We supply copper plating chemistry to circuit board makers and place an analyser beside each customer's line. We need a bench instrument that measures the organic additives in a plating bath by cyclic voltammetric stripping. A platinum disk spins in a beaker of sample, copper is plated on it and stripped again, and measured doses of two liquids are added between sweeps. A separate computer runs the method.

The operators are line technicians. They change the sample many times a day with wet gloves and must see the cell from where they stand. Our field engineers service the instrument on the bench with hand tools. It stands in acid mist, gets splashed with bath, and may sit idle for two weeks with liquid drying inside. Reagents, wet vessels and tools are set down beside it.

It must accept what our customers already stock:
- beaker: 47 mm foot, 64 mm rim, 79 mm high
- disk electrode: 12 mm body, 48 mm long, with M4 thread and 6 H7 register
- reference electrode: 10 mm body, 2 mm plug
- 18 gauge PTFE line with 1/4-28 UNF flat-bottom fittings
- IEC 60320 C13 mains lead and 9-pin D-sub data lead

| Need | Target or limit |
|---|---|
| Quantity | 200 a year |
| Bench space, closed for running, without plugs | 500 wide, 300 deep, 400 mm high |
| Mass | 12 kg at most |
| Supply | 230 V, 100 W |
| Disk speed | 200 to 4,000 rpm |
| Sample | 50 to 75 mL; filled vessel up to 0.25 kg |
| Dose of each liquid without refilling | at least 2 mL |
| Dose step | 1 microlitre or finer |
| Refill time | 5 s at most |
| Liquid path | rated for 14 bar |
| Push on anything that stands out, except glassware, tubing and the vessel's support | 20 N, down or sideways |
| Safety | IEC 61010-1; for moving parts within reach, 25 mm finger gaps and at most 150 N |

The designer's answer:

**Where the cell goes**

The bench depth decides the layout. A cabinet deep enough for pumps and electrics comes to about 220 mm, and a stand for the beaker reaches out 116 mm. With the stand in front, that makes 336 mm against a limit of 300. So the cell goes on the right. Square to the side it would face away from the operator, so I cut the cabinet's right front corner to a facet 92 mm long and hang the stand on it, turned 20° toward the front. At 45° the stand would reach 77 mm forward and the depth would be about 304 mm.

To change a sample, either the head rises or the beaker drops. The beaker must clear the longest electrode, which takes 72 mm. A head that rose that far would stand 431 mm high. It would also drag its leads and dosing lines along. The head stays fixed at 359 mm, and the beaker stands on a shelf that swings forward by 105°. The operator holds the beaker, swings the shelf away and lowers the beaker off the electrodes. A spring plunger keeps the shelf shut, and a wave washer gives its pivot friction. The filled beaker (2.5 N at 53 mm) and the shelf's own weight (1.2 N at about 55) tilt the pivot with 200 N mm. The washer presses with 50 N over a 6 mm radius and resists 300.

**Dosing a microlitre, freeing a dried seal**

A peristaltic pump is simple, but with 1 mm tube and rollers 10 mm apart each pulse is about 8 microlitres. I choose glass syringes of 7.3 mm bore and 60 mm stroke, which hold 2.5 mL. Each has a three-way PTFE valve above it, so that it fills from the reagent and empties to the cell.

A Tr8x4 lead screw drives the plunger. The load is a seal stuck by dried bath, for which I allow 100 N. A short NEMA 17 stepper gives 0.13 N m at 1 A in both phases. At a microstepping peak of 0.86 A that leaves 0.13 × 0.86/√2 = 0.079 N m. Through a 2:1 toothed belt and a screw with friction 0.10, this makes 155 N of thrust. The plunger sits 40 mm in front of the screw and the carriage's two bushes are 23 mm apart, so their friction takes a quarter of it. About 115 N remain, less the drag of the anti-backlash nut, and I rate the drive at 105. Coupled directly, the same motor would give under 60 N and leave the seal stuck.

A full motor step moves the plunger 0.01 mm, or 0.42 microlitre. At 30 mm/s the motor turns at 900 rpm.

The same force would overload the glass on the way up, since 14 bar on this bore is only 59 N. So the direction signal itself cuts the current to 35 % for dosing. I expect 47 N at most, which is about 11 bar.

The screw's lower bearing takes thrust both ways, and the upper one floats on a wave washer. All four pump plates are dowelled to one 4 mm aluminium chassis that also takes the valve screws, so the plunger force closes in the chassis and not in the cabinet sheet. Each valve turns by a geared stepper of 0.2 N m. An acetal slider with crossed slots takes up the offset between them. The valve's tang is 1.5 mm off centre, so the valve goes on one way round only.

**A spindle that carries current**

The disk's current leaves through the shaft, so the shaft's top end must be free for a rotary connector, and neither shaft nor bearings may touch earth. That rules out a motor in line. A 24 V, 15 W motor stands beside the shaft and drives it 1:1 by a round TPU belt, which insulates as well. The bearings sit in one bore of an acetal sleeve under an acetal cap.

The motor gives 15 W at 5,000 rpm, or 0.029 N m. The 12 mm electrode dips about 19 mm into the bath, and its drag is a fraction of a millinewton metre, so bearings and belt are the real load. The bearing centres are 44.5 mm apart, and the disk hangs 83.5 mm below the lower one. With that overhang I grind bearing seats, register and shoulder in one set-up.

The shaft is 316 stainless, and a PTFE slinger keeps mist from the lower bearing. The fixed electrodes plug in from below through O-rings, on a 17 mm radius. Counter and reference have different necks and plugs, so they can't be swapped. The PVC electrode holder also lids the beaker.

**Skin, trays and wiring**

At 200 a year the cabinet suits laser-cut and bent steel: 1.5 mm DC01, powder coated, with base and bulkhead zinc plated, and one blank round front, facet and sides. The flanges have an inside radius of one thickness. Pieces that slide into the shell need 0.4 mm of play a side and bent lead-in tabs. The pump and head plates are milled 6061, and each pump plate has its bearing seat and rod hole cut in one set-up. The trays are vacuum formed in PP with 3° of draft, and lift off for rinsing.

The head cover closes round a leaning form with thin walls. I mould it in ABS with 1° of draft, in a plain two-part tool. It is the one piece that needs an injection tool, and I have not costed that tool against the volume, which must precede release.

A bulkhead parts the wet pump side from supply and boards. Mains runs from the fused inlet through a two-pole front switch to an enclosed 24 V supply. Electrode leads and motor leads enter the head through separate grommets, 46 mm apart. The dosing lines stay outside the cabinet, where a leak shows.

**Putting it together**

The pumps are built between their plates, screwed to the chassis and put into the shell as one module. The base follows from below, with bulkhead, supply and boards already on it. Then come the head, the rear panel and the top. The syringes go on from the front, and the plunger guard after them. In the field, one knob frees the valve cover and four M3 screws free the guard. Three more M3 screws and two line fittings then free a valve with its syringe. The top lifts off for belts, and each pump motor slides 3 mm to tension its belt.

**Check against the brief**

- Size: met. 438 mm wide over the trays, 271 deep from knob to data socket, 359 high, within 500 × 300 × 400.
- Mass: about 11 kg by estimate, to be weighed.
- Customers' beaker, electrodes, fittings and leads: met, their seats and sockets have the given sizes.
- Supply: met in steady running. The drives and potentiostat draw 3.0 A at 24 V, or 72 W. With about 3 W for the controller and an assumed efficiency of 85 %, that is 88 W from the mains. A spindle start at its 2.1 A limit with both pumps filling would take 125 W, so the controller must keep these apart.
- Disk speed: 5,000 rpm at the top by the motor's rating. Steadiness at 200 rpm, where the sensor sees 20 pulses a second, is to be tested.
- Sample: met. At 50 mL the bath stands about 30 mm deep, and the disk is 17 mm above the beaker's floor. At 75 mL it is about 43 deep, in a 79 mm beaker. The cell is in view from the front; wet gloves are to be tried.
- Dose: 2.5 mL, met. The step of 0.42 microlitre is met as resolution; accuracy is to be tested.
- Refill: 2 s at full speed, to be tested with thick additives.
- Liquid path: syringe and valve are rated 14 bar. Fittings, lines and needle sleeves carry no rating of their own and are to be tested. The 11 bar dosing cap is to be tested.
- 20 N push: at the right tray's outer edge it gives 20 × 126.5 = 2,530 N mm at the carrier's screws. Across 31 mm of 3 mm steel that is 54 MPa, which the carrier stands. The 1.5 mm floor that it is screwed to and the thin trays are to be tested. On the plunger guard's top, 20 × 33 N mm across the 67 mm between its notches gives 59 MPa, which it stands. The 10.5 mm strips outside the notches give way by 0.2 mm and then rest on the guard's sides. With the vessel off, the 3 mm temperature probe misses: 20 × 59 N mm gives 445 MPa, so it needs a thicker stem. For the stance, a sideways push at the top of the head is worst: 20 × 359 N mm against a weight of 108 N asks for a centre of mass 67 mm inside the right-hand feet, and as much inside the front ones. The cabinet's middle lies about 90 and 97 inside, but the head draws the centre toward both and the pumps draw it forward, so this is to be worked out and tested too. If it falls short, the right carrier needs a foot.
- Safety, force: I estimate 144 N at the slot with low friction. That is close to 150 and must be measured, since a field engineer works there with the guard off.
- Safety, finger gap: met at the pumps by a guard, missed at the electrode. The tongue that carries the plunger stops 8 mm above the slot's lower end and 3 mm below its upper end. Over the last 25 mm above the lower end, the processor holds the drive to the dosing current. At the top of the stroke, the plunger holder comes within 2 mm of the syringe's collar. Bare slots would also let splashes in. So a guard of 1 mm bent steel, held by four M3 screws, encloses both slots and the plungers' whole travel. Its top is notched to pass the syringes, and a PVC bar on the panel closes the notches behind them, which leaves gaps of about 3 mm at most. The guard's floor stops 1 mm short of the panel, so that a leak drains out below the slots. With the vessel off, the electrode spins 6 mm from its neighbours. A switch that senses the beaker, and stops the spindle without it, must be added: the shelf can also be shut empty.
- Safety, the rest of IEC 61010-1, such as earthing and insulation: to be tested.
- Acid mist and splashes: not shown. The vents let mist reach the boards and the zinc of base and bulkhead, which acid dissolves. These need a coat and an exposure test.

Two more weak spots remain. The margin over a dried seal is thin, and it exists only where filling current is allowed, so the controller parks both plungers at the top after every run. That 100 N, and the valve's torque, must be measured after two weeks of drying. The screw doesn't lock itself either: its lead angle is 10° against a friction angle of 6°. With the power off, only seal friction holds the plunger, so each start must home it.

design.py (build123d, millimetres) builds the pieces and their assembly, and ends with product, the parts list, where each made piece names the folder of its shop programs. Its other words: bodies: what moves as one, the first standing still; joins: how the copies of a body hold; joints: a tree, each at 0 in the pose drawn; holds_by: the pair that keeps a setting, or hand, or load; stops: copies that meet at the end of a range; couples: gears, screws, belts and cables; followers: pushed along until they touch; cables: drawn only; order: each copy with the way it comes from, and how far; show: about six seconds of the product at work; carries: the load of its use; yearly: how many are made in a year; spec: the ratings, loads, sizes and flows of such a product; drives: what moves each axis; tools: tool points with their payload; unit: two parts of one bought reducer or screw. Part 1 of 4:

FILE: design.py
"""Plating bath analyzer: two syringe pumps with valves in a steel cabinet, and a rotating disk electrode over a beaker."""

import math

from build123d import *


UP, DOWN, LEFT, RIGHT, FRONT, REAR = (0, 0, 1), (0, 0, -1), (-1, 0, 0), (1, 0, 0), (0, -1, 0), (0, 1, 0)
STANDING = (Align.CENTER, Align.CENTER, Align.MIN)
HANGING = (Align.CENTER, Align.CENTER, Align.MAX)


def at(point, normal=UP):
    """A place on a face, with z pointing out of it."""
    return Plane(origin=point, z_dir=normal).location


def sunk(place, depth):
    return place * Pos(0, 0, -depth)


def behind(place, depth):
    """The place on the far face of a stack."""
    return sunk(place, depth) * Rot(180, 0, 0)


def polar(radius, angle, centre=(0, 0)):
    return centre[0] + radius * math.cos(math.radians(angle)), centre[1] + radius * math.sin(math.radians(angle))


def corners(x, y):
    return [(i * x, j * y) for i in (-1, 1) for j in (-1, 1)]


# ---- Standard sizes
PITCH = {3: 0.5, 4: 0.7, 5: 0.8, 6: 1, 8: 1.25}
CLEAR = {3: 3.4, 4: 4.5}
WIDE = {3: 4, 4: 5.3}  # where a screw takes up the errors of bends, or lets a piece be lined up
CAP_HEAD = {3: (5.5, 3, 2.5), 4: (7, 4, 3)}  # across, high, key
BUTTON_HEAD = {3: (5.7, 1.65, 2), 4: (7.6, 2.2, 2.5)}
FLAT_HEAD = {3: (6.72, 1.86, 2), 4: (8.96, 2.48, 2.5)}
NUT = {3: (5.5, 2.4), 4: (7, 3.2), 5: (8, 4.7)}  # across flats, high
LOCK_NUT = {4: 5, 5: 6.2}  # high, with the insert
CLINCH = {3: (6.3, 1.5, 4.2), 4: (7.9, 2, 5.4)}  # across, high, hole
UNF_D, UNF_PITCH, UNF_DEPTH = 6.35, 0.907, 6  # 1/4-28 UNF flat-bottom port
BEARING_BORE, BEARING_D, BEARING_W, BEARING_LANDS = 6, 19, 6, (10.2, 15.8)  # 626
NOSE_BORE, NOSE_W, NOSE_LANDS = 10, 5, (12.9, 16.8)  # 6800, of the same outside diameter
BEARING_LIP, PRELOAD = 16, 1  # a seat's lip touches the outer ring only; room for the wave washer
DOWEL_D, DOWEL_DEPTH, EDGE_THREAD = 3, 5, 10
LEAD_IN, RELIEF, SQUEEZE = 0.5, 2, 0.08  # squeeze: the interference of a press fit in plastic, or of a spring contact

# ---- Cabinet
SHEET, THIN = 1.5, 1  # the inside radius of a flange is one thickness
CAB_W, SKIRT_Z, TOP_Z, CORNER_R = 226, 8, 290, 6.5
TOE, FACET = 20, 92  # the facet that carries the electrode stand faces 20 degrees toward the operator
CAB_D, RETURN = 219, 22  # depth and rear flanges
CAB_X, KNEE_Y = polar(FACET, 90 - TOE, (CAB_W, 0))
STAND = Pos(CAB_W, 0, 0) * Rot(0, 0, -TOE)  # x stands out of the facet, y runs along it
SIDE_GAP, TAB_ANGLE, TAB_L, TAB_W = 0.4, 20, 7, 14  # base, bulkhead and top slide into the coated shell with this play a side, led by bent tabs
SIDE_IN = SHEET + SIDE_GAP
SIDE_STACK = SIDE_IN + SHEET  # from the shell's outside to the back of a flange
BASE_Z, BASE_FLANGE, BASE_LEFT_FLANGE, BASE_GAP, BASE_TABS = 14, 18, 42, 2.5, (55, 168)
BASE_TOP = BASE_Z + SHEET
FOOT_D, FOOT_SEAT = 18, 9
FEET = [(22, 13), (CAB_W - 22, 13), (22, 203), (236, 203)]
SWITCH_AT, SWITCH_BEZEL, SWITCH_HOLE = (194, 54), (21, 24), (19, 22)
HOOD_EARTH_AT = (25, 108)
HOOD_EARTH = STAND * at((0, *HOOD_EARTH_AT), RIGHT)
BASE_STUDS = [at((x, 185, BASE_Z)) for x in (235, 165)]  # the inlet's earth alone, and the bonds
REAR_STUD, TOP_STUD, EARTH_LUG_T = at((172, CAB_D + SHEET, 70), FRONT), at((185, 30, TOP_Z), DOWN), 0.8
TOP_LUG, TOP_LUG_HOLE = (16, TAB_W, 20), at((0, 0, -11.5), LEFT)
TOP_LUGS = [*(Pos(SIDE_IN, y, TOP_Z - SHEET) for y in (30, 190)), *(Pos(CAB_X - SIDE_IN, y, TOP_Z - SHEET) * Rot(0, 0, 180) for y in (96, 190))]
DRIP_LIP, DRIP_GAP = 10, 0.3  # the top laps over the rear panel
TOP_SCREWS = [lug * sunk(TOP_LUG_HOLE, -SIDE_IN) for lug in TOP_LUGS]
BASE_SCREWS = [
    *(at((0, y, 48), LEFT) for y in (24, 196)),
    *(STAND * at((0, y, 25), RIGHT) for y in (36, 74)),
    *(at((CAB_X, y, 25), RIGHT) for y in (140, 196)),
]
REAR_SCREWS = [at((x, CAB_D + SHEET, z), REAR) for x in (15, CAB_X - 15) for z in (30, 170, 270)]
KEY_WAY = 6  # notches in the rear flanges let a key reach the screws behind them
VENT, VENT_PITCH, VENT_COUNT, VENT_X, VENT_Z = (40, 4), 9, 14, 100, (55, 245)
INLET_AT, INLET_HOLE, INLET_PITCH = (205, 48), (28.5, 33), 36  # IEC 60320 C14 inlet
SOCKET_AT, SOCKET_HOLE, SOCKET_SHELL, SOCKET_PITCH = (205, 110), (22.2, 13), (19.3, 10.7), 25  # D-sub 9 to IEC 60807-3, mounted from the front
INLET_TABS, SWITCH_TABS = [(-7, 3), (7, 3), (0, 7)], corners(4, 5)  # each set lies in an insulating boot
INLET_SCREWS = [at((INLET_AT[0] + s * INLET_PITCH / 2, CAB_D + SHEET + 3, INLET_AT[1]), REAR) for s in (-1, 1)]
SOCKET_SCREWS = [at((SOCKET_AT[0] + s * SOCKET_PITCH / 2, CAB_D + SHEET + 1, SOCKET_AT[1]), REAR) for s in (-1, 1)]

# ---- Bulkhead and electrics
WALL_Y, WALL_TOP, WALL_FLANGE, WALL_SIDE_Z = 124, 285, 20, (64, 278)
WALL_REAR = WALL_Y + SHEET
WALL_FOOT_SCREWS = [at((x, WALL_Y - 10, BASE_Z), DOWN) for x in (45, 130, 215)]
WALL_SIDE_SCREWS = [at((0, WALL_Y - 10, 268), LEFT), at((CAB_X, WALL_Y - 10, 268), RIGHT)]
SUPPLY_SIZE, SUPPLY_X, SUPPLY_Z, SUPPLY_EARS = (129, 30, 97), 14, 32, [(2.5, 92), (125, 6.5)]
SUPPLY_SCREWS = [at((SUPPLY_X + x, WALL_REAR + THIN, SUPPLY_Z + z), REAR) for x, z in SUPPLY_EARS]
WALL_NUTS = [*(behind(place, 2 * SHEET) for place in WALL_FOOT_SCREWS), *(behind(place, SIDE_STACK) for place in WALL_SIDE_SCREWS), *(behind(place, THIN + SHEET) for place in SUPPLY_SCREWS)]
TERMINAL_PITCH, TERMINAL_H, STRIP_W, STRIP_H, WIRE_D = 9.5, 12.5, 14, 17, 2.5
SUPPLY_TERMINALS = {name: 18 + TERMINAL_PITCH * k for k, name in enumerate(("L", "N", "PE", "-", "--", "+", "++"))}
CLAMP_W, CLAMP_T, CLAMP_OFF = 6, 4, 5  # the twin clamp holds L and N so near their terminals that a lead which comes loose reaches nothing at 24 V
CLAMP_POST = SHEET + TERMINAL_H - CLAMP_T / 2
MAINS_CLAMP = Plane((SUPPLY_X + SUPPLY_SIZE[0] + CLAMP_OFF, WALL_Y + CLAMP_POST, SUPPLY_Z + SUPPLY_TERMINALS["L"] + TERMINAL_PITCH / 2), x_dir=RIGHT, z_dir=REAR).location
STANDOFF, BOARD_T, BOARD_R, BOARD_HOLE, PLUG_H = 8, 1.6, 2, 3.2, 7
BOARD_Y = WALL_Y + STANDOFF
PUMP_BOARD, PUMP_BOARD_HOLES, PUMP_BOARD_Z = (70, 84), corners(31, 38), 192
CONTROLLER, CONTROLLER_HOLES, CONTROLLER_AT = (84, 80), corners(38, 36), (208, 110)
POTENTIOSTAT, POTENTIOSTAT_HOLES, POTENTIOSTAT_AT = (76, 84), corners(34, 22), (210, 212)
PUMP_PLUGS = {"motor": (20, 28), "index": (10, 30), "valve": (0, 30), "home": (-10, 30), "encoder": (-20, 30), "bus": (0, -36)}
CONTROLLER_PLUGS = {"supply": (34, -18), "left": (34, 2), "right": (34, 18), "motor": (-22, 29), "speed": (-10, 29), "probe": (2, 29), "analog": (17, 29), "host": (-34, 0)}
POTENTIOSTAT_PLUGS = {"working": (-14, 34), "counter": (0, 34), "reference": (14, 34), "analog": (17, -35)}
SHIELD, SHIELD_FLANGE, SHIELD_GAP = (78, 54), 22, 18
WAY, GROMMET_LIP = (56, 16), 2  # cable ways in the bulkhead
HEAD_WAY_D, HEAD_WAYS, HEAD_WAY_Z = 16, (22, 68), 268

# ---- Pump front
PUMP_MID, PUMP_PITCH = 90, 80
PUMP_X = (PUMP_MID - PUMP_PITCH / 2, PUMP_MID + PUMP_PITCH / 2)
PANEL_W, PANEL_Z, SEAM = 138, (21, 270), 0.6
SLOT_W, SLOT_Z = 11, (26, 104)
STROKE, SYRINGE_Y = 60, -16
BARREL_D, BORE_D, COLLAR_D, COLLAR_Z, BARREL_TOP = 11, 7.3, 14, (114, 133), 212  # 2.5 mL
HOLDER_D, HOLDER_H, HOLDER_NECK, HOLDER_R, HOLDER_Z = 20, 8, (8, 3), 2.5, 101
COVER_W, COVER_D, COVER_Z = 155, 34, (215, 282)
LINE_Z, LINE_NOTCH = 271, (9, 6)
KNOB_D, KNOB_H, KNOB_Z = 13, 9, 248
GUARD_W, GUARD_Z, GUARD_EAR, GUARD_DRAIN = 114, (22, 137), 12, 1  # a leak drains between its floor and the panel, below the slots
GUARD_BAR, GUARD_BAR_Z = (100, 9.5, 6), 137.5  # it closes the guard's notches behind the syringes
GUARD_SCREWS = [at((PUMP_MID + s * (GUARD_W / 2 + 6), -THIN, z), FRONT) for s in (-1, 1) for z in (40, 100)]
GUARD_BAR_SCREWS = [at((PUMP_MID + s * 14, -GUARD_BAR[1], GUARD_BAR_Z + GUARD_BAR[2] / 2), FRONT) for s in (-1, 1)]
POST_D, POST_STUD, POST_THREAD = 8, 10, 9
VALVE_Z, VALVE_SIZE, VALVE_PILOT, VALVE_TURN, PASSAGE = 235, (26, 25, 32), 12, 90, 1.5
VALVE_HOLES, VALVE_SLEEVE, VALVE_SLEEVE_RIM, FITTING_L = [(-9, -10), (9, 10)], 5, (7, 1), 11
TANG, TANG_OFF = (2, 6, 4), 1.5  # off centre, so that the plug goes in one way round only
PLUNGER_GAP = 1  # under the syringe's end, with the carriage at the top
WAYS = [*((x, 256) for x in PUMP_X), (POTENTIOSTAT_AT[0], 270), (218, 160), (SWITCH_AT[0], 46)]

# ---- Pump drives
CHASSIS_W, CHASSIS_T, CHASSIS_Z, CHASSIS_SLOT = 162, 4, (17, 284), 15
CHASSIS_Y = SHEET + CHASSIS_T
SCREW_Y, SCREW_D, LEAD, SCREW_END = 24, 8, 4, (5, 13.5)
ROD_OFF, ROD_D, BUSH_D, BUSH_L = 23, 8, 12, 12
PLATE_T, LOWER_Z, UPPER_Z = 10, 18, 133
PLATE_FRONT, PLATE_REAR, LOWER_W, UPPER_W, PLATE_R, PLATE_SCREW_X = CHASSIS_Y - SCREW_Y, 33, 44, 46, 4, 12
RETAINER_D, RETAINER_SCREWS, NIP = 24, [(-17, 0), (17, 0)], 0.05  # the lower bearing stands proud of its plate, and the retainer clamps it
STOP_AT, STOP_L, STOP_GAP = (8, 15), 20, 0.5  # the carriage meets this screw before the plunger meets the syringe's end
EDGE_DOWEL = at((0, PLATE_FRONT, PLATE_T / 2), FRONT)
EDGE_SCREWS = [Pos(s * PLATE_SCREW_X, 0, 0) * EDGE_DOWEL for s in (-1, 1)]
ROD_SET = at((0, PLATE_REAR, PLATE_T / 2), REAR)
BELT_PITCH, BELT_W, BELT_T, SMALL_TEETH, BIG_TEETH, MOTOR_OFF = 2, 6, 1, 20, 40, 69.7  # GT2 belt of 100 teeth
NEMA_W, NEMA_L, NEMA_HOLES, NEMA_PILOT, NEMA_SHAFT, ENCODER_L = 42, 25, 31, 22, 5, 16  # NEMA 17
NEMA_THREAD, MOTOR_SEAT, TENSION = 4.5, 4, 3
CLIP_EYE, CLIP_H, CLIP_Y = 4.5, 6, 70  # clips on the upper plate keep the cables off the belt
PULLEY_Z, PULLEY_HUB, PULLEY_H = UPPER_Z + PLATE_T + 1, 7.5, 16
CARRIAGE_W, CARRIAGE_H, CARRIAGE_FRONT, TONGUE_W, TONGUE_H, TONGUE_R = 26, 35, -16.5, 9, 11, 5.5
TONGUE_RELIEF = 4  # under the tongue, which so ends its stroke 8 above the slot's end
CARRIAGE_Z = HOLDER_Z - TONGUE_H
NUT_D, NUT_L, NUT_FLANGE, NUT_PCD = 10.2, 22, (24, 3.5), 18
SENSOR_BEAM, SENSOR_SLOT, SENSOR_EAR, SENSOR_H, SENSOR_HOLES = 7.5, 6.5, 3, 13, [(-3, -9.5), (-3, 9.5)]
FLAG_Z, FLAG_L, FLAG_IN = CARRIAGE_H - 4, 16, 7
FLAG_HOLE = at((CARRIAGE_W / 2, CHASSIS_Y + SENSOR_SLOT - SCREW_Y, FLAG_Z), RIGHT)
INDEX_R, INDEX_D, INDEX_RIM = 11.5, 3, 30
COUPLING_D, COUPLING_Y, COUPLING_L, COUPLING_BORE, COUPLING_SET, COUPLING_TONGUE = 11, 8, 20, 10, 15.5, (9, 2.5)
COUPLING_DISC = CHASSIS_Y + SENSOR_SLOT - COUPLING_Y - 1
SLIDER_Y, SLIDER_NOSE, SLIDER_D, SLIDER_PLAY, SLIDER_FLOAT = 2, 4, 15, 0.1, 0.2  # an Oldham slider between tang and tongue
SLIDER_L = COUPLING_Y + COUPLING_DISC - SLIDER_FLOAT - SLIDER_Y
SLIDER_SLOTS = (TANG[0] + SLIDER_PLAY, SHEET + TANG[2] + SLIDER_FLOAT - SLIDER_Y), (COUPLING_TONGUE[1] + SLIDER_PLAY, COUPLING_DISC)
MOTOR_PLATE, MOTOR_PLATE_GAP = (140, 32), 25
GEARMOTOR_D, GEARMOTOR_L, GEARMOTOR_PILOT, GEARMOTOR_HOLES, GEARMOTOR_SHAFT = 25, 40, 7, 17, (4, 15)
MOTOR_PLATE_Y = CHASSIS_Y + MOTOR_PLATE_GAP
MOTOR_PLATE_POSTS = [(PUMP_MID - 64, VALVE_Z + 8), (PUMP_MID + 64, VALVE_Z + 8), (PUMP_MID, VALVE_Z - 10)]
CHASSIS_SCREWS = [at((PUMP_MID + s * (COVER_W / 2 - 4.2), 0, z), FRONT) for s in (-1, 1) for z in (COVER_Z[0] + 6, COVER_Z[1] - 4)]  # their heads locate the valve cover
PANEL_STUDS = [at((x, 0, 172), REAR) for x in PUMP_X]
PUMP_FOOT = (-11, ROD_OFF)
PUMP_FOOT_SCREWS = [at((x + PUMP_FOOT[0], SCREW_Y + PUMP_FOOT[1], BASE_Z), DOWN) for x in PUMP_X]
PLATE_DOWELS = [at((x, SHEET, z + PLATE_T / 2), FRONT) for x in PUMP_X for z in (LOWER_Z, UPPER_Z)]
PLATE_SCREWS = [Pos(s * PLATE_SCREW_X, 0, 0) * place for place in PLATE_DOWELS for s in (-1, 1)]
VALVE_SCREWS = [at((x + dx, -VALVE_SIZE[1] - VALVE_SLEEVE_RIM[1], VALVE_Z + dz), FRONT) for x in PUMP_X for dx, dz in VALVE_HOLES]
VALVES = [Plane((x, 0, VALVE_Z), x_dir=RIGHT, z_dir=REAR).location for x in PUMP_X]
HOME_SENSORS = [Plane((x + 24.5, CHASSIS_Y, CARRIAGE_Z + FLAG_Z), x_dir=LEFT, z_dir=REAR).location for x in PUMP_X]
INDEX_SENSORS = [Plane((x, CHASSIS_Y, VALVE_Z + INDEX_R + SENSOR_BEAM), x_dir=DOWN, z_dir=REAR).location for x in PUMP_X]

# ---- Trays and reagent station; outlines are x0, x1, y0, y1
TRAY_WALL, TRAY_DRAFT, TRAY_EDGE, WELL_EDGE, WELL_FLOOR = 1.5, 3, 4, 3.5, 2
TRAY_Z = BASE_Z + 0.5  # a tray stands on its carrier's ribs, with its trimmed rim clear
LEFT_TRAY = dict(outline=(-72.5, -0.5, 38, 208), radii=(7, 7), height=26, well=(-63, -10, 51, 195), depth=9)
RIGHT_TRAY = dict(outline=(2.5, 115, 5, 103), radii=(7, 13), height=29, well=(17, 103, 17, 90), depth=11)
LEFT_NECK, RIGHT_NECK, CARRIER_T, CARRIER_REACH, CARRIER_SCREW_X, RIB_INSET = (70, 176), (30, 70), 3, 36, 12, 5.5
LEDGE_INSET = 0.5  # a carrier reaches under its tray's outer skirt
LEFT_CARRIER_SCREWS = [at((CARRIER_SCREW_X, y, BASE_Z - CARRIER_T), DOWN) for y in (LEFT_NECK[0] + 14, LEFT_NECK[1] - 14)]
RIGHT_CARRIER_SCREWS = [at((-CARRIER_SCREW_X, y, BASE_Z - CARRIER_T), DOWN) for y in (RIGHT_NECK[0] + 8, RIGHT_NECK[1] - 8)]
NEEDLE_SHELF, NEEDLE_SHELF_Z, NEEDLE_SHELF_T, NEEDLE_SHELF_R = (-49, 0, 30, 168), 226, 14, 4
NEEDLE_X, NEEDLE_Y, NEEDLE_D, NEEDLE_L, NEEDLE_HOLE = -37, (74, 110, 146), 2, 202, (2.5, 5.5)
NEEDLE_Z, HUB_L, UNION_D, UNION_L = NEEDLE_SHELF_Z + NEEDLE_SHELF_T, 8, 3.6, 38
NEEDLE_TOP = HUB_L + UNION_L / 2  # needle and line butt in the middle of a rubber sleeve, which is stretched over both
NEEDLE_SHELF_SCREWS = [at((SHEET, y, NEEDLE_SHELF_Z + NEEDLE_SHELF_T / 2), RIGHT) for y in (50, 150)]
NEEDLE_SHELF_THREAD = 13
GUIDE_AT, GUIDE_D, GUIDE_H, GUIDE_EYE, GUIDE_PIN = (-6, 80), 9, 15, (5, 10), (5, 8)
TUBE_D, TUBE_L, TUBE_FILL = 29, 138, 64
TUBE_Z = TRAY_Z + LEFT_TRAY["height"] - LEFT_TRAY["depth"]

# ---- Electrode stand, in the frame STAND
HEAD_W, HEAD_D, HEAD_Z, HEAD_H, HEAD_LEAN, HEAD_R, HEAD_EDGE = 112, 84, 232, 127, 12, 7, 4
HEAD_WALL, HEAD_SKIRT, HEAD_GAP, HEAD_DRAFT = 2.5, 1.8, 0.3, 1
HEAD_SLOT = 3  # the dosing lines pass between cabinet and cover
CHEEK_T, CHEEK_Y, CHEEK_Z, CHEEK_W = 10, (8, 70), 166, (16, 29)
TIE_AT, TIE_D, TIE_THREAD = (12, 218), 10, 8
CELL = (70.5, 42)  # axis of beaker and spindle
BEAKER_D, BEAKER_H, BEAKER_WALL, BEAKER_FILL = (47, 64), 79, 1, 37
SHELF, SHELF_Z, SHELF_T = (38, 116, 6, 80), 143, 7
SHELF_TOP = SHELF_Z + SHELF_T
PIVOT, PIVOT_HEAD, SHELF_BOSS = (24, 16), (14, 4), 10
PIVOT_D, PIVOT_BORE, PIVOT_THREAD, PIVOT_RELIEF, PIVOT_SLOT = 6, 12.1, 7, 1.2, (1.5, 1.5)  # the friction washer drops in through the upper jaw's bore
PIVOT_BUSH, PIVOT_FLANGE, WASHER_GAP = 8, (12, 1), 0.7
JAW_Z, JAW_END, LEG_T, LEG_Y, LEG_Z, WING_Z = (135, 158), 34, 6, 12, 122, 140
FORK_Z, FORK_FLOOR = (SHELF_Z - PIVOT_FLANGE[1], SHELF_TOP + WASHER_GAP), 11  # the floor's edge stops the open shelf, whose hook then stands 7 clear of the beaker's rim
SHELF_SWING = round(2 * math.degrees(math.atan2(PIVOT[0] - FORK_FLOOR, SHELF_BOSS)), 1)
LATCH_Y, LATCH_NOSE, LATCH_R, LATCH_NOTCH = (53, 60), (28, 63), 2, (25, 49, 66)  # a hook on the shelf, in a notch of the bracket
DETENT_D, DETENT_L, DETENT_STROKE, DETENT_BALL, DETENT_ANGLE = 6, 14, 1, 3.5, 55  # its ball stands behind the hook's nose, and presses the shelf shut
BALL_AT = (*polar(LATCH_R + DETENT_BALL / 2, DETENT_ANGLE, LATCH_NOSE), (WING_Z + SHELF_TOP) / 2)
DETENT, DETENT_HOLE = at((BALL_AT[0], LATCH_NOSE[1] + LATCH_R + 0.2, BALL_AT[2]), FRONT), at((BALL_AT[0], SHELF[3], BALL_AT[2]), REAR)
LEG_SCREW = at((LEG_T, 19, 128), RIGHT)
BEAKER_STOP = (99, 46)
BRACKET_SCREWS = [at((-SHEET, y, z), LEFT) for y, z in ((20, 154), (68, (WING_Z + SHELF_TOP) / 2))]
CHEEK_SCREW_Z, CHEEK_TOP_SCREWS = (176, 208), (7, 21)

# ---- Inside the head
HEAD_PLATE_Z, HEAD_PLATE_T, HEAD_PLATE_BORE = 236, 8, 21
HEAD_PLATE_TOP = HEAD_PLATE_Z + HEAD_PLATE_T
HEAD_PLATE_EDGE, HEAD_SCREW_X, HEAD_THREAD = HEAD_SKIRT + 0.3, (40, 95), 8
CELL_LID_D, CELL_LID_T, CELL_LID_PILOT, CELL_LID_BORE, CELL_LID_EDGE = 60, 9, 9.5, 12, 1.5
CELL_LID_CUP = (18, 8)  # it lines the head plate's bore round the slinger, and drains back down the shaft's way
ELECTRODE_R, LINE_D, PROBE_D, PROBE_HEAD, DOSING_Z = 17, 2, 3, 5, 174  # the dosing lines end in the bath, so that no drop hangs
COUNTER_AT, REFERENCE_AT, PROBE_AT = (polar(ELECTRODE_R, a) for a in (-101, -24, 107))
DOSING_AT = [polar(ELECTRODE_R, a) for a in (195, 220)]
CELL_LID_SCREWS = [polar(24, a) for a in (40, 160, 297)]
PLUG_IN_AT = [COUNTER_AT, REFERENCE_AT]  # these two plug in from below, each through an O-ring
ELECTRODE_D, COUNTER_Z, COUNTER_NECK, COUNTER_THREAD = 10, 160, (8, 8.5), 7
BANANA_D, BANANA_L, BANANA_HEX, BANANA_STUD, REFERENCE_PIN = 4, 15, (5, 2), 5, (2, 10)  # 4 mm and 2 mm banana contacts: with the necks, they keep each electrode out of the other's place
JACK_THREAD, JACK_COLLAR, JACK_TOP = 8, (12, 1.5), 256
JACK_Z = HEAD_PLATE_Z - JACK_COLLAR[1]
O_RING_CORD, O_RING_ROOM, O_RING_DEPTH = 1.5, 2.4, JACK_COLLAR[1] + 2
DECK, DECK_T, DECK_GAP, DECK_POSTS, DECK_WAY, DECK_WAY_D = (7, 105, 15, 69), 6, 50, [(13, 32), (54, 63), (98, 21)], (36, 24), 8
DECK_Z = HEAD_PLATE_TOP + DECK_GAP
DECK_TOP = DECK_Z + DECK_T
SLEEVE_D, SLEEVE_Z, SLEEVE_LIP, SLEEVE_FLANGE, SLEEVE_SCREW_R = 25, 246, 3, (40, 8), 15.5
LOWER_BEARING_Z, UPPER_BEARING_Z = SLEEVE_Z + SLEEVE_LIP, DECK_TOP - PRELOAD - BEARING_W
BEARING_CAP, BEARING_CAP_T, SHAFT_BODY, SHAFT_TOP, SHAFT_THREAD, SHAFT_FLAT, SHAFT_FLAT_L = (40, 28), 3, 12, 322, 8, 0.5, 7
DISK_D, DISK_T, TIP_D, TIP_Z, TIP_L, CORE_D, CORE_NIB, CORE_THREAD = 4, 2, 12, 168, 48, 8, 4, 9.5
REGISTER, REGISTER_BORE, REGISTER_D, NOSE_D = 6, 6, 5.99, NOSE_BORE - 0.1  # the tip's M4 thread and 6 H7 register; it seats on the ground end of the shaft's nose
SHAFT_SEAT = SHAFT_THREAD + REGISTER
SHAFT_Z = TIP_Z + TIP_L - SHAFT_SEAT
SHAFT_SHOULDERS, SHAFT_STEP = (LOWER_BEARING_Z + NOSE_W - SHAFT_Z, UPPER_BEARING_Z - SHAFT_Z), (8, 2)
SPANNER, SPANNER_FLATS = 8, (SHAFT_SEAT + 2, SHAFT_SEAT + 8)  # they lie under the electrode holder, where a spanner holds the spindle
SLINGER_D, SLINGER_HUB, SLINGER_L, SLINGER_RIM, SLINGER_BORE = 16, 13, 6, 3, NOSE_D - SQUEEZE
SLINGER_Z = SLEEVE_Z - 1.5 - SLINGER_L
MOTOR_AT, MOTOR_D, MOTOR_L, MOTOR_PILOT, MOTOR_HOLES, MOTOR_SHAFT = (28, 54), 30, 42, 10, 20, (4, 21)
CORD, CORD_PITCH_D, RIM_D, CORD_Z, HUB_D = 2, 20, 21, 312.5, 15
CHOPPER_D, CHOPPER_T, CHOPPER_R = 40, 2, 17
CHOPPER = [polar(CHOPPER_R, angle) for angle in range(30, 360, 60)]
SPINDLE_PULLEY_Z, SPINDLE_PULLEY_TOP, SPINDLE_SET_Z = DECK_TOP + SENSOR_SLOT - CHOPPER_T / 2, 329, (318.5, 325.5)
MOTOR_PULLEY_Z, MOTOR_SET_Z = DECK_TOP + 4, DECK_TOP + 7
CONNECTOR_D, CONNECTOR_L, TETHER_AT, TETHER_L = 10, 13, polar(26, -125), 45
SPEED_SENSOR = Plane((CELL[0] + CHOPPER_R + SENSOR_BEAM, CELL[1], DECK_TOP), x_dir=LEFT, z_dir=UP).location


# ==== Features

def block(x0, x1, y0, y1, z0, z1, mode=Mode.ADD):
    with Locations((x0, y0, z0)):
        Box(x1 - x0, y1 - y0, z1 - z0, align=Align.MIN, mode=mode)


def boss(d, z0, z1, centre=(0, 0), mode=Mode.ADD):
    with Locations((*centre, z0)):
        Cylinder(d / 2, z1 - z0, align=STANDING, mode=mode)


def on_top(points, z):
    return [Pos(*point, z) for point in points]


def underneath(points, z=0):
    return [at((*point, z), DOWN) for point in points]


def pierce(places, d, reach=10):
    """Through holes in what lies within reach of each place."""
    with Locations(*places):
        Hole(d / 2, reach)


def bore(places, d, depth, lead=LEAD_IN):
    """Holes of a depth, with a lead-in chamfer."""
    with Locations(*places):
        Cylinder(d / 2, depth, align=HANGING, mode=Mode.SUBTRACT)
        if lead:
            Cone(d / 2 - lead, d / 2 + lead, 2 * lead, align=HANGING, mode=Mode.SUBTRACT)


def drill(places, d, depth):
    """Blind holes that end in the drill's point."""
    bore(places, d, depth, 0)
    with Locations(*[sunk(place, depth) for place in places]):
        Cone(0, d / 2, d / 2 * math.tan(math.radians(20)), align=HANGING, mode=Mode.SUBTRACT)


def tap(places, size, depth):
    """Blind threads, drilled three pitches deeper."""
    bore(places, size, depth, 0)
    bore(places, round(size - PITCH[size], 1), depth + 3 * PITCH[size], 0)


def ream(places, d, depth, lead=0, deeper=1):
    """Blind reamed holes, drilled a little deeper."""
    bore(places, d, depth, lead)
    bore(places, d - 0.15, depth + deeper, 0)


def flange(start, end, up, height, t=SHEET):
    """A square flange. Its bend begins on the line from start to end on the sheet's inner face, to whose right it lies."""
    along = Vector(end) - Vector(start)
    out = along.normalized().cross(Vector(up))
    with BuildSketch(Plane(start, x_dir=out, z_dir=out.cross(Vector(up)))) as section:
        with BuildLine():
            RadiusArc((0, -t), (2 * t, t), -2 * t)
            Polyline((2 * t, t), (2 * t, height - t), (t, height - t), (t, t))
            RadiusArc((t, t), (0, 0), t)
            Line((0, 0), (0, -t))
        make_face()
    extrude(section.sketch, along.length, dir=along.normalized())


def lead_in_tab(root, way, inward):
    """A tab that goes on from a flange's edge and leans inward. Its root is the middle of that edge, on the outer face."""
    centre, reach = (0, 2 * SHEET), Vector(polar(TAB_L, TAB_ANGLE))
    outer, inner = (Vector(polar(r, TAB_ANGLE - 90, centre)) for r in (2 * SHEET, SHEET))
    with BuildSketch(Plane(root, x_dir=way, z_dir=Vector(way).cross(Vector(inward)))) as section:
        with BuildLine():
            RadiusArc((0, 0), outer, -2 * SHEET)
            Polyline(outer, outer + reach, inner + reach, inner)
            RadiusArc(inner, (0, SHEET), SHEET)
            Line((0, SHEET), (0, 0))
        make_face()
    extrude(section.sketch, TAB_W / 2, both=True)


def outline(x0, x1, y0, y1, left=0, right=0, z=0):
    """A rectangle whose left and right corners are rounded."""
    with BuildSketch(Plane.XY.offset(z)) as plan:
        with Locations((x0, y0)):
            Rectangle(x1 - x0, y1 - y0, align=Align.MIN)
        for end, radius in ((0, left), (-1, right)):
            if radius:
                fillet(plan.vertices().group_by(Axis.X)[end], radius)
    return plan.sketch


def half_section(*points):
    """The section of a turned piece, by diameter and height."""
    with BuildSketch(Plane.XZ) as section:
        Polygon(*[(d / 2, z) for d, z in points], align=None)
    return section.sketch


def hexagon(across_flats, z=0):
    with BuildSketch(Plane.XY.offset(z)) as plan:
        RegularPolygon(across_flats / 2, 6, major_radius=False)
    return plan.sketch


def on_stand(x, y, z):
    return (STAND * Pos(x, y, z)).position


def on_cell(point):
    return CELL[0] + point[0], CELL[1] + point[1]


def on_bulkhead(x, z):
    """The underside of a board, seen from the rear."""
    return Plane((x, BOARD_Y, z), x_dir=LEFT, z_dir=REAR).location


PUMP_BOARDS = [on_bulkhead(x, PUMP_BOARD_Z) for x in PUMP_X]
CONTROLLER_PLACE, POTENTIOSTAT_PLACE = on_bulkhead(*CONTROLLER_AT), on_bulkhead(*POTENTIOSTAT_AT)
BOARD_SEATS = [*(board * Pos(*p) for board in PUMP_BOARDS for p in PUMP_BOARD_HOLES), *(CONTROLLER_PLACE * Pos(*p) for p in CONTROLLER_HOLES)]
SHIELD_SEATS = [POTENTIOSTAT_PLACE * Pos(*p) for p in POTENTIOSTAT_HOLES]
CARRIER_SCREWS = [*LEFT_CARRIER_SCREWS, *(STAND * place for place in RIGHT_CARRIER_SCREWS)]
CHEEK_SCREWS = [STAND * at((-SHEET, y + CHEEK_T / 2, z), LEFT) for y in CHEEK_Y for z in CHEEK_SCREW_Z]
SHELL_NUTS = [*(behind(place, 2 * SHEET) for place in REAR_SCREWS), STAND * behind(LEG_SCREW, LEG_T + SHEET)]
CHEEK_THREADS = [*(at((0, z - HEAD_PLATE_Z, CHEEK_T / 2), LEFT) for z in CHEEK_SCREW_Z), *(at((x, 0, CHEEK_T / 2), REAR) for x in CHEEK_TOP_SCREWS)]
HEAD_PLATE_SCREWS = [(x, y + CHEEK_T / 2) for y in CHEEK_Y for x in CHEEK_TOP_SCREWS]
HEAD_SCREWS = [at((x, HEAD_D - 0.1, HEAD_PLATE_Z + HEAD_PLATE_T / 2), REAR) for x in HEAD_SCREW_X]
HEAD_PLATE_THREADS = [at((x, HEAD_D - HEAD_PLATE_EDGE, HEAD_PLATE_T / 2), REAR) for x in HEAD_SCREW_X]
HEAD_GROMMETS = [STAND * at((-SHEET, y, HEAD_WAY_Z), RIGHT) for y in HEAD_WAYS]
SLEEVE_SCREWS = [(0, s * SLEEVE_SCREW_R) for s in (-1, 1)]
MOTOR_SCREWS = [(s * MOTOR_HOLES / 2, 0) for s in (-1, 1)]


def sensor_screws(sensors):
    return [sensor * Pos(*p, SENSOR_EAR) for sensor in sensors for p in SENSOR_HOLES]


# ==== Cabinet

def cabinet_plan(inset=0, z=0):
    with BuildSketch(Plane.XY.offset(z)) as plan:
        Polygon((0, 0), (CAB_W, 0), (CAB_X, KNEE_Y), (CAB_X, CAB_D), (0, CAB_D), align=None)
        fillet(plan.vertices(), CORNER_R)
        if inset:
            offset(amount=-inset)
    return plan.sketch


def make_cabinet_shell():
    height = TOP_Z - SHEET - SKIRT_Z
    with BuildPart() as shell:
        extrude(cabinet_plan(z=SKIRT_Z), height)
        extrude(cabinet_plan(SHEET, SKIRT_Z), height, mode=Mode.SUBTRACT)
        block(RETURN, CAB_X - RETURN, CAB_D - RETURN, CAB_D, 0, TOP_Z, Mode.SUBTRACT)
        with BuildSketch(Plane.XZ):
            with Locations((PUMP_MID, sum(PANEL_Z) / 2)):
                RectangleRounded(PANEL_W + 2 * SEAM, PANEL_Z[1] - PANEL_Z[0] + 2 * SEAM, 1 + SEAM)
            with Locations(SWITCH_AT):
                Rectangle(*SWITCH_HOLE)
        extrude(amount=-SHEET, mode=Mode.SUBTRACT)
        for place, (y0, y1) in ((Pos(0, 0, 0), LEFT_NECK), (STAND, RIGHT_NECK)):  # notches for the tray carriers
            with Locations(place):
                block(-2 * SHEET, 2 * SHEET, y0 - 1, y1 + 1, 0, BASE_Z + 0.5, Mode.SUBTRACT)
        with BuildSketch(Plane.XZ.offset(-CAB_D)):
            for x, _, z in (place.position for place in (*BOARD_SEATS, *SHIELD_SEATS, *SUPPLY_SCREWS)):
                if not RETURN < x < CAB_X - RETURN:
                    SlotCenterPoint((x + math.copysign(RETURN / 2, CAB_X / 2 - x), z), (x, z), KEY_WAY)
        extrude(amount=SHEET, mode=Mode.SUBTRACT)
        pierce([*BASE_SCREWS, *WALL_SIDE_SCREWS, *TOP_SCREWS], WIDE[3])
        pierce(CHASSIS_SCREWS, CLEAR[3])
        pierce([*NEEDLE_SHELF_SCREWS, *CHEEK_SCREWS, *(STAND * place for place in BRACKET_SCREWS), HOOD_EARTH], CLEAR[4])
        pierce(SHELL_NUTS, CLINCH[3][2])
        pierce(HEAD_GROMMETS, HEAD_WAY_D)
    return shell.part


def make_cabinet_top():
    """It comes off for belts, valve motors and light barriers. Its lip leads a spill down the outside of the rear panel."""
    left, right, edge, under = CORNER_R, CAB_X - CORNER_R, CAB_D + DRIP_GAP, TOP_Z - SHEET
    with BuildPart() as top:
        extrude(cabinet_plan(z=under), SHEET)
        block(left, right, CAB_D, edge, under, TOP_Z)
        flange((left, edge, under), (right, edge, under), DOWN, DRIP_LIP)
        fillet(top.edges().filter_by(Axis.Y).group_by(Axis.Z)[0], 2)
        pierce([TOP_STUD], 4)
    return top.part


def make_top_lug():
    """Its origin is where the outer face of its leg meets the top's underside."""
    length, width, height = TOP_LUG
    with BuildPart() as lug:
        extrude(outline(2 * SHEET, length, -width / 2, width / 2, right=2), -SHEET)
        flange((2 * SHEET, -width / 2, -SHEET), (2 * SHEET, width / 2, -SHEET), DOWN, height)
        lead_in_tab((0, 0, -height), DOWN, RIGHT)
        pierce([TOP_LUG_HOLE], CLINCH[3][2], 2 * SHEET)
    return lug.part


def make_base():
    edge, rear = SIDE_STACK + SHEET, CAB_D - BASE_GAP
    side = CAB_X - edge
    slope = math.tan(math.radians(TOE))
    facet_foot = CAB_W - edge / math.cos(math.radians(TOE))
    with BuildPart() as base:
        with BuildSketch(Plane.XY.offset(BASE_Z)) as plan:
            Polygon((edge, BASE_GAP), (facet_foot + BASE_GAP * slope, BASE_GAP), (side, (side - facet_foot) / slope), (side, rear), (edge, rear), align=None)
            fillet([*plan.vertices().group_by(Axis.Y)[0], *plan.vertices().group_by(Axis.Y)[-1]], 3)
            with Locations((PUMP_MID, 182)):  # air inlet behind the supply
                with GridLocations(VENT_PITCH, 0, VENT_COUNT - 2, 1):
                    SlotOverall(*VENT, rotation=90, mode=Mode.SUBTRACT)
        extrude(amount=SHEET)
        flange((edge, CAB_D - 13, BASE_TOP), (edge, 13, BASE_TOP), UP, BASE_LEFT_FLANGE)
        flange(on_stand(-edge, 13, BASE_TOP), on_stand(-edge, FACET - 9, BASE_TOP), UP, BASE_FLANGE)
        flange((side, KNEE_Y + 10, BASE_TOP), (side, CAB_D - 13, BASE_TOP), UP, BASE_FLANGE)
        for y in BASE_TABS:
            lead_in_tab((SIDE_IN, y, BASE_Z + BASE_LEFT_FLANGE), UP, RIGHT)
        lead_in_tab(on_stand(-SIDE_IN, BASE_TABS[0], BASE_Z + BASE_FLANGE), UP, -Plane(STAND).x_dir)
        lead_in_tab((CAB_X - SIDE_IN, BASE_TABS[1], BASE_Z + BASE_FLANGE), UP, LEFT)
        pierce(BASE_SCREWS, CLINCH[3][2], 3 * SHEET)
        pierce([*on_top(FEET, BASE_Z), *CARRIER_SCREWS], CLINCH[4][2])
        pierce(WALL_FOOT_SCREWS, WIDE[3])
        pierce(PUMP_FOOT_SCREWS, WIDE[4])
        pierce(on_top([(x, SCREW_Y) for x in PUMP_X], BASE_Z), 10)  # room for the lead screws' ends
        pierce(BASE_STUDS, 4)
    return base.part


def make_bulkhead():
    left, right, foot, (low, high) = SIDE_STACK + SHEET, CAB_X - SIDE_STACK - SHEET, BASE_TOP + 2 * SHEET, WALL_SIDE_Z
    with BuildPart() as wall:
        block(left, right, WALL_Y, WALL_REAR, foot, WALL_TOP)
        flange((left + 4, WALL_Y, foot), (right - 4, WALL_Y, foot), FRONT, WALL_FLANGE)
        flange((left, WALL_Y, high), (left, WALL_Y, low), FRONT, WALL_FLANGE)
        flange((right, WALL_Y, low), (right, WALL_Y, high), FRONT, WALL_FLANGE)
        for x, inward in ((SIDE_IN, RIGHT), (CAB_X - SIDE_IN, LEFT)):
            lead_in_tab((x, WALL_REAR - WALL_FLANGE + TAB_W / 2, high), UP, inward)
        with BuildSketch(Plane.XZ.offset(-WALL_Y)):
            with Locations(*WAYS):
                SlotOverall(*WAY)
        extrude(amount=-SHEET, mode=Mode.SUBTRACT)
        pierce([*BOARD_SEATS, *SHIELD_SEATS, *SUPPLY_SCREWS, sunk(MAINS_CLAMP, CLAMP_POST - SHEET)], CLINCH[3][2])
        pierce([*WALL_FOOT_SCREWS, *WALL_SIDE_SCREWS], CLINCH[3][2], 3 * SHEET)
    return wall.part


def d_shape(size):
    """The outline of a D-sub shell, wide side down."""
    with BuildSketch() as shape:
        Trapezoid(*size, 80)
        fillet(shape.vertices(), 2)
    return shape.sketch


def make_rear_panel():
    top, socket = TOP_Z - 2 * SHEET, d_shape(SOCKET_HOLE)
    with BuildPart() as panel:
        with BuildSketch(Plane.XZ.offset(-CAB_D)):
            with Locations((CAB_X / 2, (SKIRT_Z + top) / 2)):
                RectangleRounded(CAB_X - 2 * CORNER_R, top - SKIRT_Z, 2)
            with Locations(*[(VENT_X, z) for z in VENT_Z]):
                with GridLocations(VENT_PITCH, 0, VENT_COUNT, 1):
                    SlotOverall(*VENT, rotation=90, mode=Mode.SUBTRACT)
            with Locations(INLET_AT):
                RectangleRounded(*INLET_HOLE, 2, mode=Mode.SUBTRACT)
            with Locations(SOCKET_AT):
                add(socket, mode=Mode.SUBTRACT)
                SlotCenterToCenter(SOCKET_PITCH, BOARD_HOLE, mode=Mode.SUBTRACT)
        extrude(amount=-SHEET)
        pierce(REAR_SCREWS, WIDE[3])
        pierce([REAR_STUD], 4)
        pierce(INLET_SCREWS, CLEAR[3])
    return panel.part


def make_shield():
    x, y = SHIELD[0] / 2, SHIELD[1] / 2
    with BuildPart() as shield:
        block(-x, x, -y, y, 0, THIN)
        flange((x, y, 0), (x, -y, 0), DOWN, SHIELD_FLANGE, THIN)
        flange((-x, -y, 0), (-x, y, 0), DOWN, SHIELD_FLANGE, THIN)
        pierce(on_top(POTENTIOSTAT_HOLES, 0), CLEAR[3])
    return shield.part


def bare_board(size, holes):
    with BuildPart() as board:
        with BuildSketch():
            RectangleRounded(*size, BOARD_R)
            with Locations(*holes):
                Circle(BOARD_HOLE / 2, mode=Mode.SUBTRACT)
        extrude(amount=BOARD_T)
    return board.part


def make_pump_board():
    return bare_board(PUMP_BOARD, PUMP_BOARD_HOLES)


def make_controller_board():
    return bare_board(CONTROLLER, CONTROLLER_HOLES)


def make_potentiostat_board():
    return bare_board(POTENTIOSTAT, POTENTIOSTAT_HOLES)


# ==== Trays and reagent station

def tray_form(tray, inset, below=0):
    """The solid under a tray's outer face, or with an inset of one wall under its inner face."""
    lean = math.tan(math.radians(TRAY_DRAFT))
    shrink, top = inset - below * lean, tray["height"] - inset
    x0, x1, y0, y1 = tray["outline"]
    a0, a1, b0, b1 = tray["well"]
    with BuildPart() as form:
        extrude(outline(x0 + shrink, x1 - shrink, y0 + shrink, y1 - shrink, *(r - shrink for r in tray["radii"]), z=-below), top + below, taper=TRAY_DRAFT)
        fillet(form.edges().group_by(Axis.Z)[-1], TRAY_EDGE - inset)
        extrude(outline(a0 - inset, a1 + inset, b0 - inset, b1 + inset, 5 + inset, 5 + inset, top), -tray["depth"], taper=TRAY_DRAFT, mode=Mode.SUBTRACT)
        floor, rim = form.faces().filter_by(Plane.XY).sort_by(Axis.Z)[1:]
        fillet(rim.inner_wires()[0].edges(), WELL_EDGE - inset)
        fillet(form.faces().filter_by(Plane.XY).sort_by(Axis.Z)[1].edges(), WELL_FLOOR + inset)
    return form.part


def formed_tray(tray):
    outside, inside = tray_form(tray, 0), tray_form(tray, TRAY_WALL, 1)
    with BuildPart() as shell:
        add(outside)
        add(inside, mode=Mode.SUBTRACT)
    return shell.part


def make_left_tray():
    return formed_tray(LEFT_TRAY)


def make_right_tray():
    return formed_tray(RIGHT_TRAY)


def tray_carrier(tray, neck, screws, inward):
    """A tab that reaches under the base; its two ribs stand in the tray's rim, and its ledge keeps the tray from tipping. inward is the way to the cabinet."""
    x0, x1, y0, y1 = tray["outline"]
    ledge = sorted(((x0 if inward > 0 else x1) + inward * LEDGE_INSET, (x0 + x1) / 2))
    x0, x1 = x0 + tray["radii"][0] + 2, x1 - tray["radii"][1] - 2
    y0, y1 = y0 + RIB_INSET + 2 * CARRIER_T, y1 - RIB_INSET - 2 * CARRIER_T
    ends, rib = sorted((inward * CARRIER_REACH, (x0 + x1) / 2)), TRAY_Z + tray["height"] - TRAY_WALL - (BASE_Z - CARRIER_T)
    with BuildPart() as carrier:
        block(x0, x1, y0, y1, BASE_Z - CARRIER_T, BASE_Z)
        extrude(outline(*ends, *neck, 3, 3, BASE_Z), -CARRIER_T)
        extrude(outline(*ledge, y0 + CARRIER_T, y1 - CARRIER_T, 3, 3, BASE_Z), -CARRIER_T)
        flange((x0, y0, BASE_Z), (x1, y0, BASE_Z), UP, rib, CARRIER_T)
        flange((x1, y1, BASE_Z), (x0, y1, BASE_Z), UP, rib, CARRIER_T)
        fillet(carrier.edges().filter_by(Axis.Y).group_by(Axis.Z)[-1], 3)
        pierce(screws, CLEAR[4])
    return carrier.part


def make_left_carrier():
    return tray_carrier(LEFT_TRAY, LEFT_NECK, LEFT_CARRIER_SCREWS, 1)


def make_right_carrier():
    return tray_carrier(RIGHT_TRAY, RIGHT_NECK, RIGHT_CARRIER_SCREWS, -1)


def make_needle_shelf():
    with BuildPart() as shelf:
        extrude(outline(*NEEDLE_SHELF, left=NEEDLE_SHELF_R), NEEDLE_SHELF_T)
        with Locations(*on_top([(NEEDLE_X, y) for y in NEEDLE_Y], NEEDLE_SHELF_T)):
            CounterSinkHole(NEEDLE_HOLE[0] / 2, NEEDLE_HOLE[1] / 2, NEEDLE_SHELF_T, 90)
        bore(on_top([GUIDE_AT], NEEDLE_SHELF_T), GUIDE_PIN[0], NEEDLE_SHELF_T)
        tap([Pos(0, 0, -NEEDLE_SHELF_Z) * sunk(place, SHEET) for place in NEEDLE_SHELF_SCREWS], 4, NEEDLE_SHELF_THREAD)
    return shelf.part


def make_line_guide():
    pin, length = GUIDE_PIN[0] - 0.05, GUIDE_PIN[1]  # cemented into the needle shelf
    with BuildPart() as guide:
        revolve(half_section((0, -length), (pin - 1, -length), (pin, 0.5 - length), (pin, 0), (GUIDE_D, 0), (GUIDE_D, GUIDE_H - 1), (GUIDE_D - 2, GUIDE_H), (0, GUIDE_H)), Axis.Z)
        pierce([at((0, 0, GUIDE_EYE[1]), FRONT)], GUIDE_EYE[0])
    return guide.part


# ==== Pump front

def make_pump_panel():
    with BuildPart() as panel:
        with BuildSketch(Plane.XZ):
            with Locations((PUMP_MID, sum(PANEL_Z) / 2)):
                RectangleRounded(PANEL_W, PANEL_Z[1] - PANEL_Z[0], 1)
            with Locations(*[(x, sum(SLOT_Z) / 2) for x in PUMP_X]):
                RectangleRounded(SLOT_W, SLOT_Z[1] - SLOT_Z[0], 1.5, mode=Mode.SUBTRACT)
        extrude(amount=-SHEET)
        pierce(VALVES, VALVE_PILOT + 0.3)
        pierce([*VALVE_SCREWS, *GUARD_SCREWS, *GUARD_BAR_SCREWS], CLEAR[3], COVER_D)
        pierce([at((PUMP_MID, 0, KNOB_Z), FRONT)], CLEAR[4])
        pierce(PANEL_STUDS, 4)
    return panel.part


def make_valve_cover():
    """Its origin is the middle of its open back, at the lower edge."""
    half, height, inner = COVER_W / 2, COVER_Z[1] - COVER_Z[0], THIN - COVER_D
    x, z = half - 2 * THIN, height - 2 * THIN
    with BuildPart() as cover:
        block(-x, x, -COVER_D, inner, 0, z)
        flange((-x, inner, z), (x, inner, z), REAR, COVER_D, THIN)
        flange((x, inner, z), (x, inner, 0), REAR, COVER_D, THIN)
        flange((-x, inner, 0), (-x, inner, z), REAR, COVER_D, THIN)
        block(-half, half, inner + 2 * THIN, 0, height - THIN, height)  # the top closes over the sides
        for side in (-half, half - THIN):
            block(side, side + THIN, inner + 2 * THIN, 0, z, height - THIN - 0.2)
        with Locations((0, 0, LINE_Z - COVER_Z[0])):
            Box(COVER_W, 2 * LINE_NOTCH[0], LINE_NOTCH[1], mode=Mode.SUBTRACT)
        pierce([at((0, -COVER_D, KNOB_Z - COVER_Z[0]), FRONT)], CLEAR[4])
    return cover.part


def make_plunger_guard():
    """Its origin is the middle of its open back, at the lower edge. Its top is notched, so that it passes the syringes from the front."""
    half, height, inner, root = GUARD_W / 2, GUARD_Z[1] - GUARD_Z[0], THIN - COVER_D, -2 * THIN
    x, low, high = half - 2 * THIN, 2 * THIN, height - 2 * THIN
    foot, head = THIN + 0.2, height - THIN - 0.2
    with BuildPart() as guard:
        block(-x, x, -COVER_D, inner, low, high)
        flange((-x, inner, high), (x, inner, high), REAR, COVER_D, THIN)
        flange((x, inner, low), (-x, inner, low), REAR, COVER_D - GUARD_DRAIN, THIN)
        flange((x, inner, high), (x, inner, low), REAR, COVER_D + root, THIN)
        flange((-x, inner, low), (-x, inner, high), REAR, COVER_D + root, THIN)
        block(-half, half, inner + 2 * THIN, 0, height - THIN, height)  # top and floor close over the sides
        block(-half, half, inner + 2 * THIN, -GUARD_DRAIN, 0, THIN)
        for side in (-half, half - THIN):
            block(side, side + THIN, inner + 2 * THIN, root, foot, head)
        flange((half, root, foot), (half, root, head), RIGHT, GUARD_EAR, THIN)
        flange((-half, root, head), (-half, root, foot), LEFT, GUARD_EAR, THIN)
        with BuildSketch(Plane.XY.offset(height)):
            with Locations(*[(s * PUMP_PITCH / 2, 0) for s in (-1, 1)]):
                SlotCenterToCenter(-2 * SYRINGE_Y, BARREL_D + 2, 90)
        extrude(amount=-2 * THIN, mode=Mode.SUBTRACT)
        pierce([Pos(-PUMP_MID, 0, -GUARD_Z[0]) * place for place in GUARD_SCREWS], WIDE[3])
    return guard.part


def make_guard_bar():
    """Its origin is the middle of its back, at the lower edge."""
    length, depth, height = GUARD_BAR
    with BuildPart() as bar:
        block(-length / 2, length / 2, -depth, 0, 0, height)
        pierce([Pos(-PUMP_MID, 0, -GUARD_BAR_Z) * place for place in GUARD_BAR_SCREWS], CLEAR[3])
    return bar.part


def make_cover_post():
    length = COVER_D - THIN
    with BuildPart() as post:
        revolve(half_section((0, 0), (POST_D - 1, 0), (POST_D, 0.5), (POST_D, length), (3, length), (3, length + RELIEF), (4, length + RELIEF),
                             (4, length + POST_STUD - 0.5), (3, length + POST_STUD), (0, length + POST_STUD)), Axis.Z)
        tap(underneath([(0, 0)]), 4, POST_THREAD)
    return post.part


def make_cover_knob():
    with BuildPart() as knob:
        Cylinder(KNOB_D / 2, KNOB_H, align=STANDING)
        chamfer(knob.edges().filter_by(GeomType.CIRCLE), 0.8)
        Hole(2)  # M4
    return knob.part


def make_plunger_holder():
    with BuildPart() as holder:
        Cylinder(HOLDER_D / 2, HOLDER_H, align=STANDING)
        fillet(holder.edges().filter_by(GeomType.CIRCLE), HOLDER_R)
        boss(HOLDER_NECK[0], HOLDER_H, HOLDER_H + HOLDER_NECK[1])
        Hole(1.5)  # M3: the plunger from above, the screw from below
    return holder.part

# ==== Pump drives

def make_pump_chassis():
    with BuildPart() as chassis:
        with BuildSketch(Plane.XZ.offset(-SHEET)):
            with Locations((PUMP_MID, sum(CHASSIS_Z) / 2)):
                RectangleRounded(CHASSIS_W, CHASSIS_Z[1] - CHASSIS_Z[0], 3)
            with Locations(*[(x, sum(SLOT_Z) / 2) for x in PUMP_X]):
                RectangleRounded(CHASSIS_SLOT, SLOT_Z[1] - SLOT_Z[0], 2, mode=Mode.SUBTRACT)
        extrude(amount=-CHASSIS_T)
        pierce(VALVES, COUPLING_D + 2)
        pierce([*PANEL_STUDS, at((PUMP_MID, 0, KNOB_Z), FRONT)], CLEAR[4])
        pierce(PLATE_DOWELS, DOWEL_D + 0.05)
        pierce([*CHASSIS_SCREWS, *VALVE_SCREWS, *GUARD_SCREWS, *GUARD_BAR_SCREWS, *sensor_screws(HOME_SENSORS + INDEX_SENSORS)], 3, COVER_D)  # M3
        for size, places in ((4, PLATE_SCREWS), (3, [at((x, SHEET, z), FRONT) for x, z in MOTOR_PLATE_POSTS])):
            with Locations(*places):
                CounterSinkHole(CLEAR[size] / 2, FLAT_HEAD[size][0] / 2 + 0.1, CHASSIS_T, 90)
    return chassis.part


def plate_edge_holes():
    """Where a pump plate meets the chassis: a pressed dowel between two M4 threads."""
    ream([EDGE_DOWEL], DOWEL_D, DOWEL_DEPTH)
    tap(EDGE_SCREWS, 4, EDGE_THREAD)


def make_lower_plate():
    """Its origin is on the lead screw's axis, as is that of the upper plate and the carriage."""
    top = PLATE_T - NIP
    with BuildPart() as plate:
        extrude(outline(-LOWER_W / 2, LOWER_W / 2, PLATE_FRONT, PLATE_REAR, z=top), BASE_TOP - LOWER_Z - top)  # it stands on the base
        fillet(plate.edges().filter_by(Axis.Z).group_by(Axis.Y)[-1], PLATE_R)
        Hole(BEARING_LIP / 2)
        bore(on_top([(0, 0)], top), BEARING_D, BEARING_W - NIP)
        bore(on_top([(0, ROD_OFF)], top), ROD_D, 2 * PLATE_T)
        bore([ROD_SET], 3, PLATE_REAR - ROD_OFF, 0)  # M3 set screw
        pierce(on_top([PUMP_FOOT], 0), 4)  # M4
        pierce(on_top(RETAINER_SCREWS, 0), 3)  # M3
        plate_edge_holes()
    return plate.part


def make_bearing_retainer():
    """With the nut on the lead screw's end it makes the lower bearing take thrust both ways."""
    with BuildPart() as retainer:
        with BuildSketch():
            RectangleRounded(LOWER_W, RETAINER_D, PLATE_R)
            Circle(BEARING_LIP / 2, mode=Mode.SUBTRACT)
            with Locations(*RETAINER_SCREWS):
                Circle(CLEAR[3] / 2, mode=Mode.SUBTRACT)
        extrude(amount=SHEET)
    return retainer.part


def make_upper_plate():
    seat = MOTOR_OFF - NEMA_W / 2 - TENSION
    with BuildPart() as plate:
        with BuildSketch() as plan:
            add(outline(-UPPER_W / 2, UPPER_W / 2, PLATE_FRONT, MOTOR_OFF + NEMA_W / 2 + 2))
            fillet(plan.vertices().group_by(Axis.Y)[-1], PLATE_R)
            with Locations((0, MOTOR_OFF)):  # the motor slides to tighten the belt
                SlotCenterToCenter(TENSION, NEMA_PILOT + 0.3, 90, mode=Mode.SUBTRACT)
                with GridLocations(NEMA_HOLES, NEMA_HOLES, 2, 2):
                    SlotCenterToCenter(TENSION, CLEAR[3], 90, mode=Mode.SUBTRACT)
        extrude(amount=PLATE_T)
        block(-UPPER_W, UPPER_W, seat, 2 * MOTOR_OFF, 0, MOTOR_SEAT, Mode.SUBTRACT)
        Hole(BEARING_LIP / 2)
        bore(underneath([(0, 0)]), BEARING_D, BEARING_W + PRELOAD)
        bore(underneath([(0, ROD_OFF)]), ROD_D, PLATE_T)
        pierce(on_top([STOP_AT], 0), 3)  # M3
        plate_edge_holes()
    return plate.part


def make_carriage():
    tip, half = SYRINGE_Y - SCREW_Y, CARRIAGE_W / 2
    with BuildPart() as carriage:
        with BuildSketch() as plan:
            add(outline(-half, half, CARRIAGE_FRONT, PLATE_REAR, 2, 2))
        extrude(amount=CARRIAGE_H)
        with BuildSketch() as tongue:
            add(plan.sketch)
            with Locations((0, tip / 2)):
                SlotCenterToCenter(-tip, TONGUE_W, 90)
            fillet(tongue.vertices().filter_by(lambda v: abs(v.Y - CARRIAGE_FRONT) < 0.01 and abs(v.X) < TONGUE_W), TONGUE_R)
        extrude(amount=TONGUE_H)
        block(-half, half, tip - TONGUE_W, CARRIAGE_FRONT, 0, TONGUE_RELIEF, Mode.SUBTRACT)
        bore(on_top([(0, 0)], CARRIAGE_H), NUT_D + 0.3, CARRIAGE_H)
        bore(on_top([(0, ROD_OFF)], CARRIAGE_H), BUSH_D, CARRIAGE_H)
        bore(underneath([(0, ROD_OFF)]), BUSH_D, 1)
        tap(on_top([(s * NUT_PCD / 2, 0) for s in (-1, 1)], CARRIAGE_H), 3, 8)
        pierce(on_top([(0, tip)], TONGUE_H), WIDE[3], TONGUE_H)  # the plunger lines itself up before its screw is tightened
        drill([FLAG_HOLE], DOWEL_D, FLAG_IN)
    return carriage.part
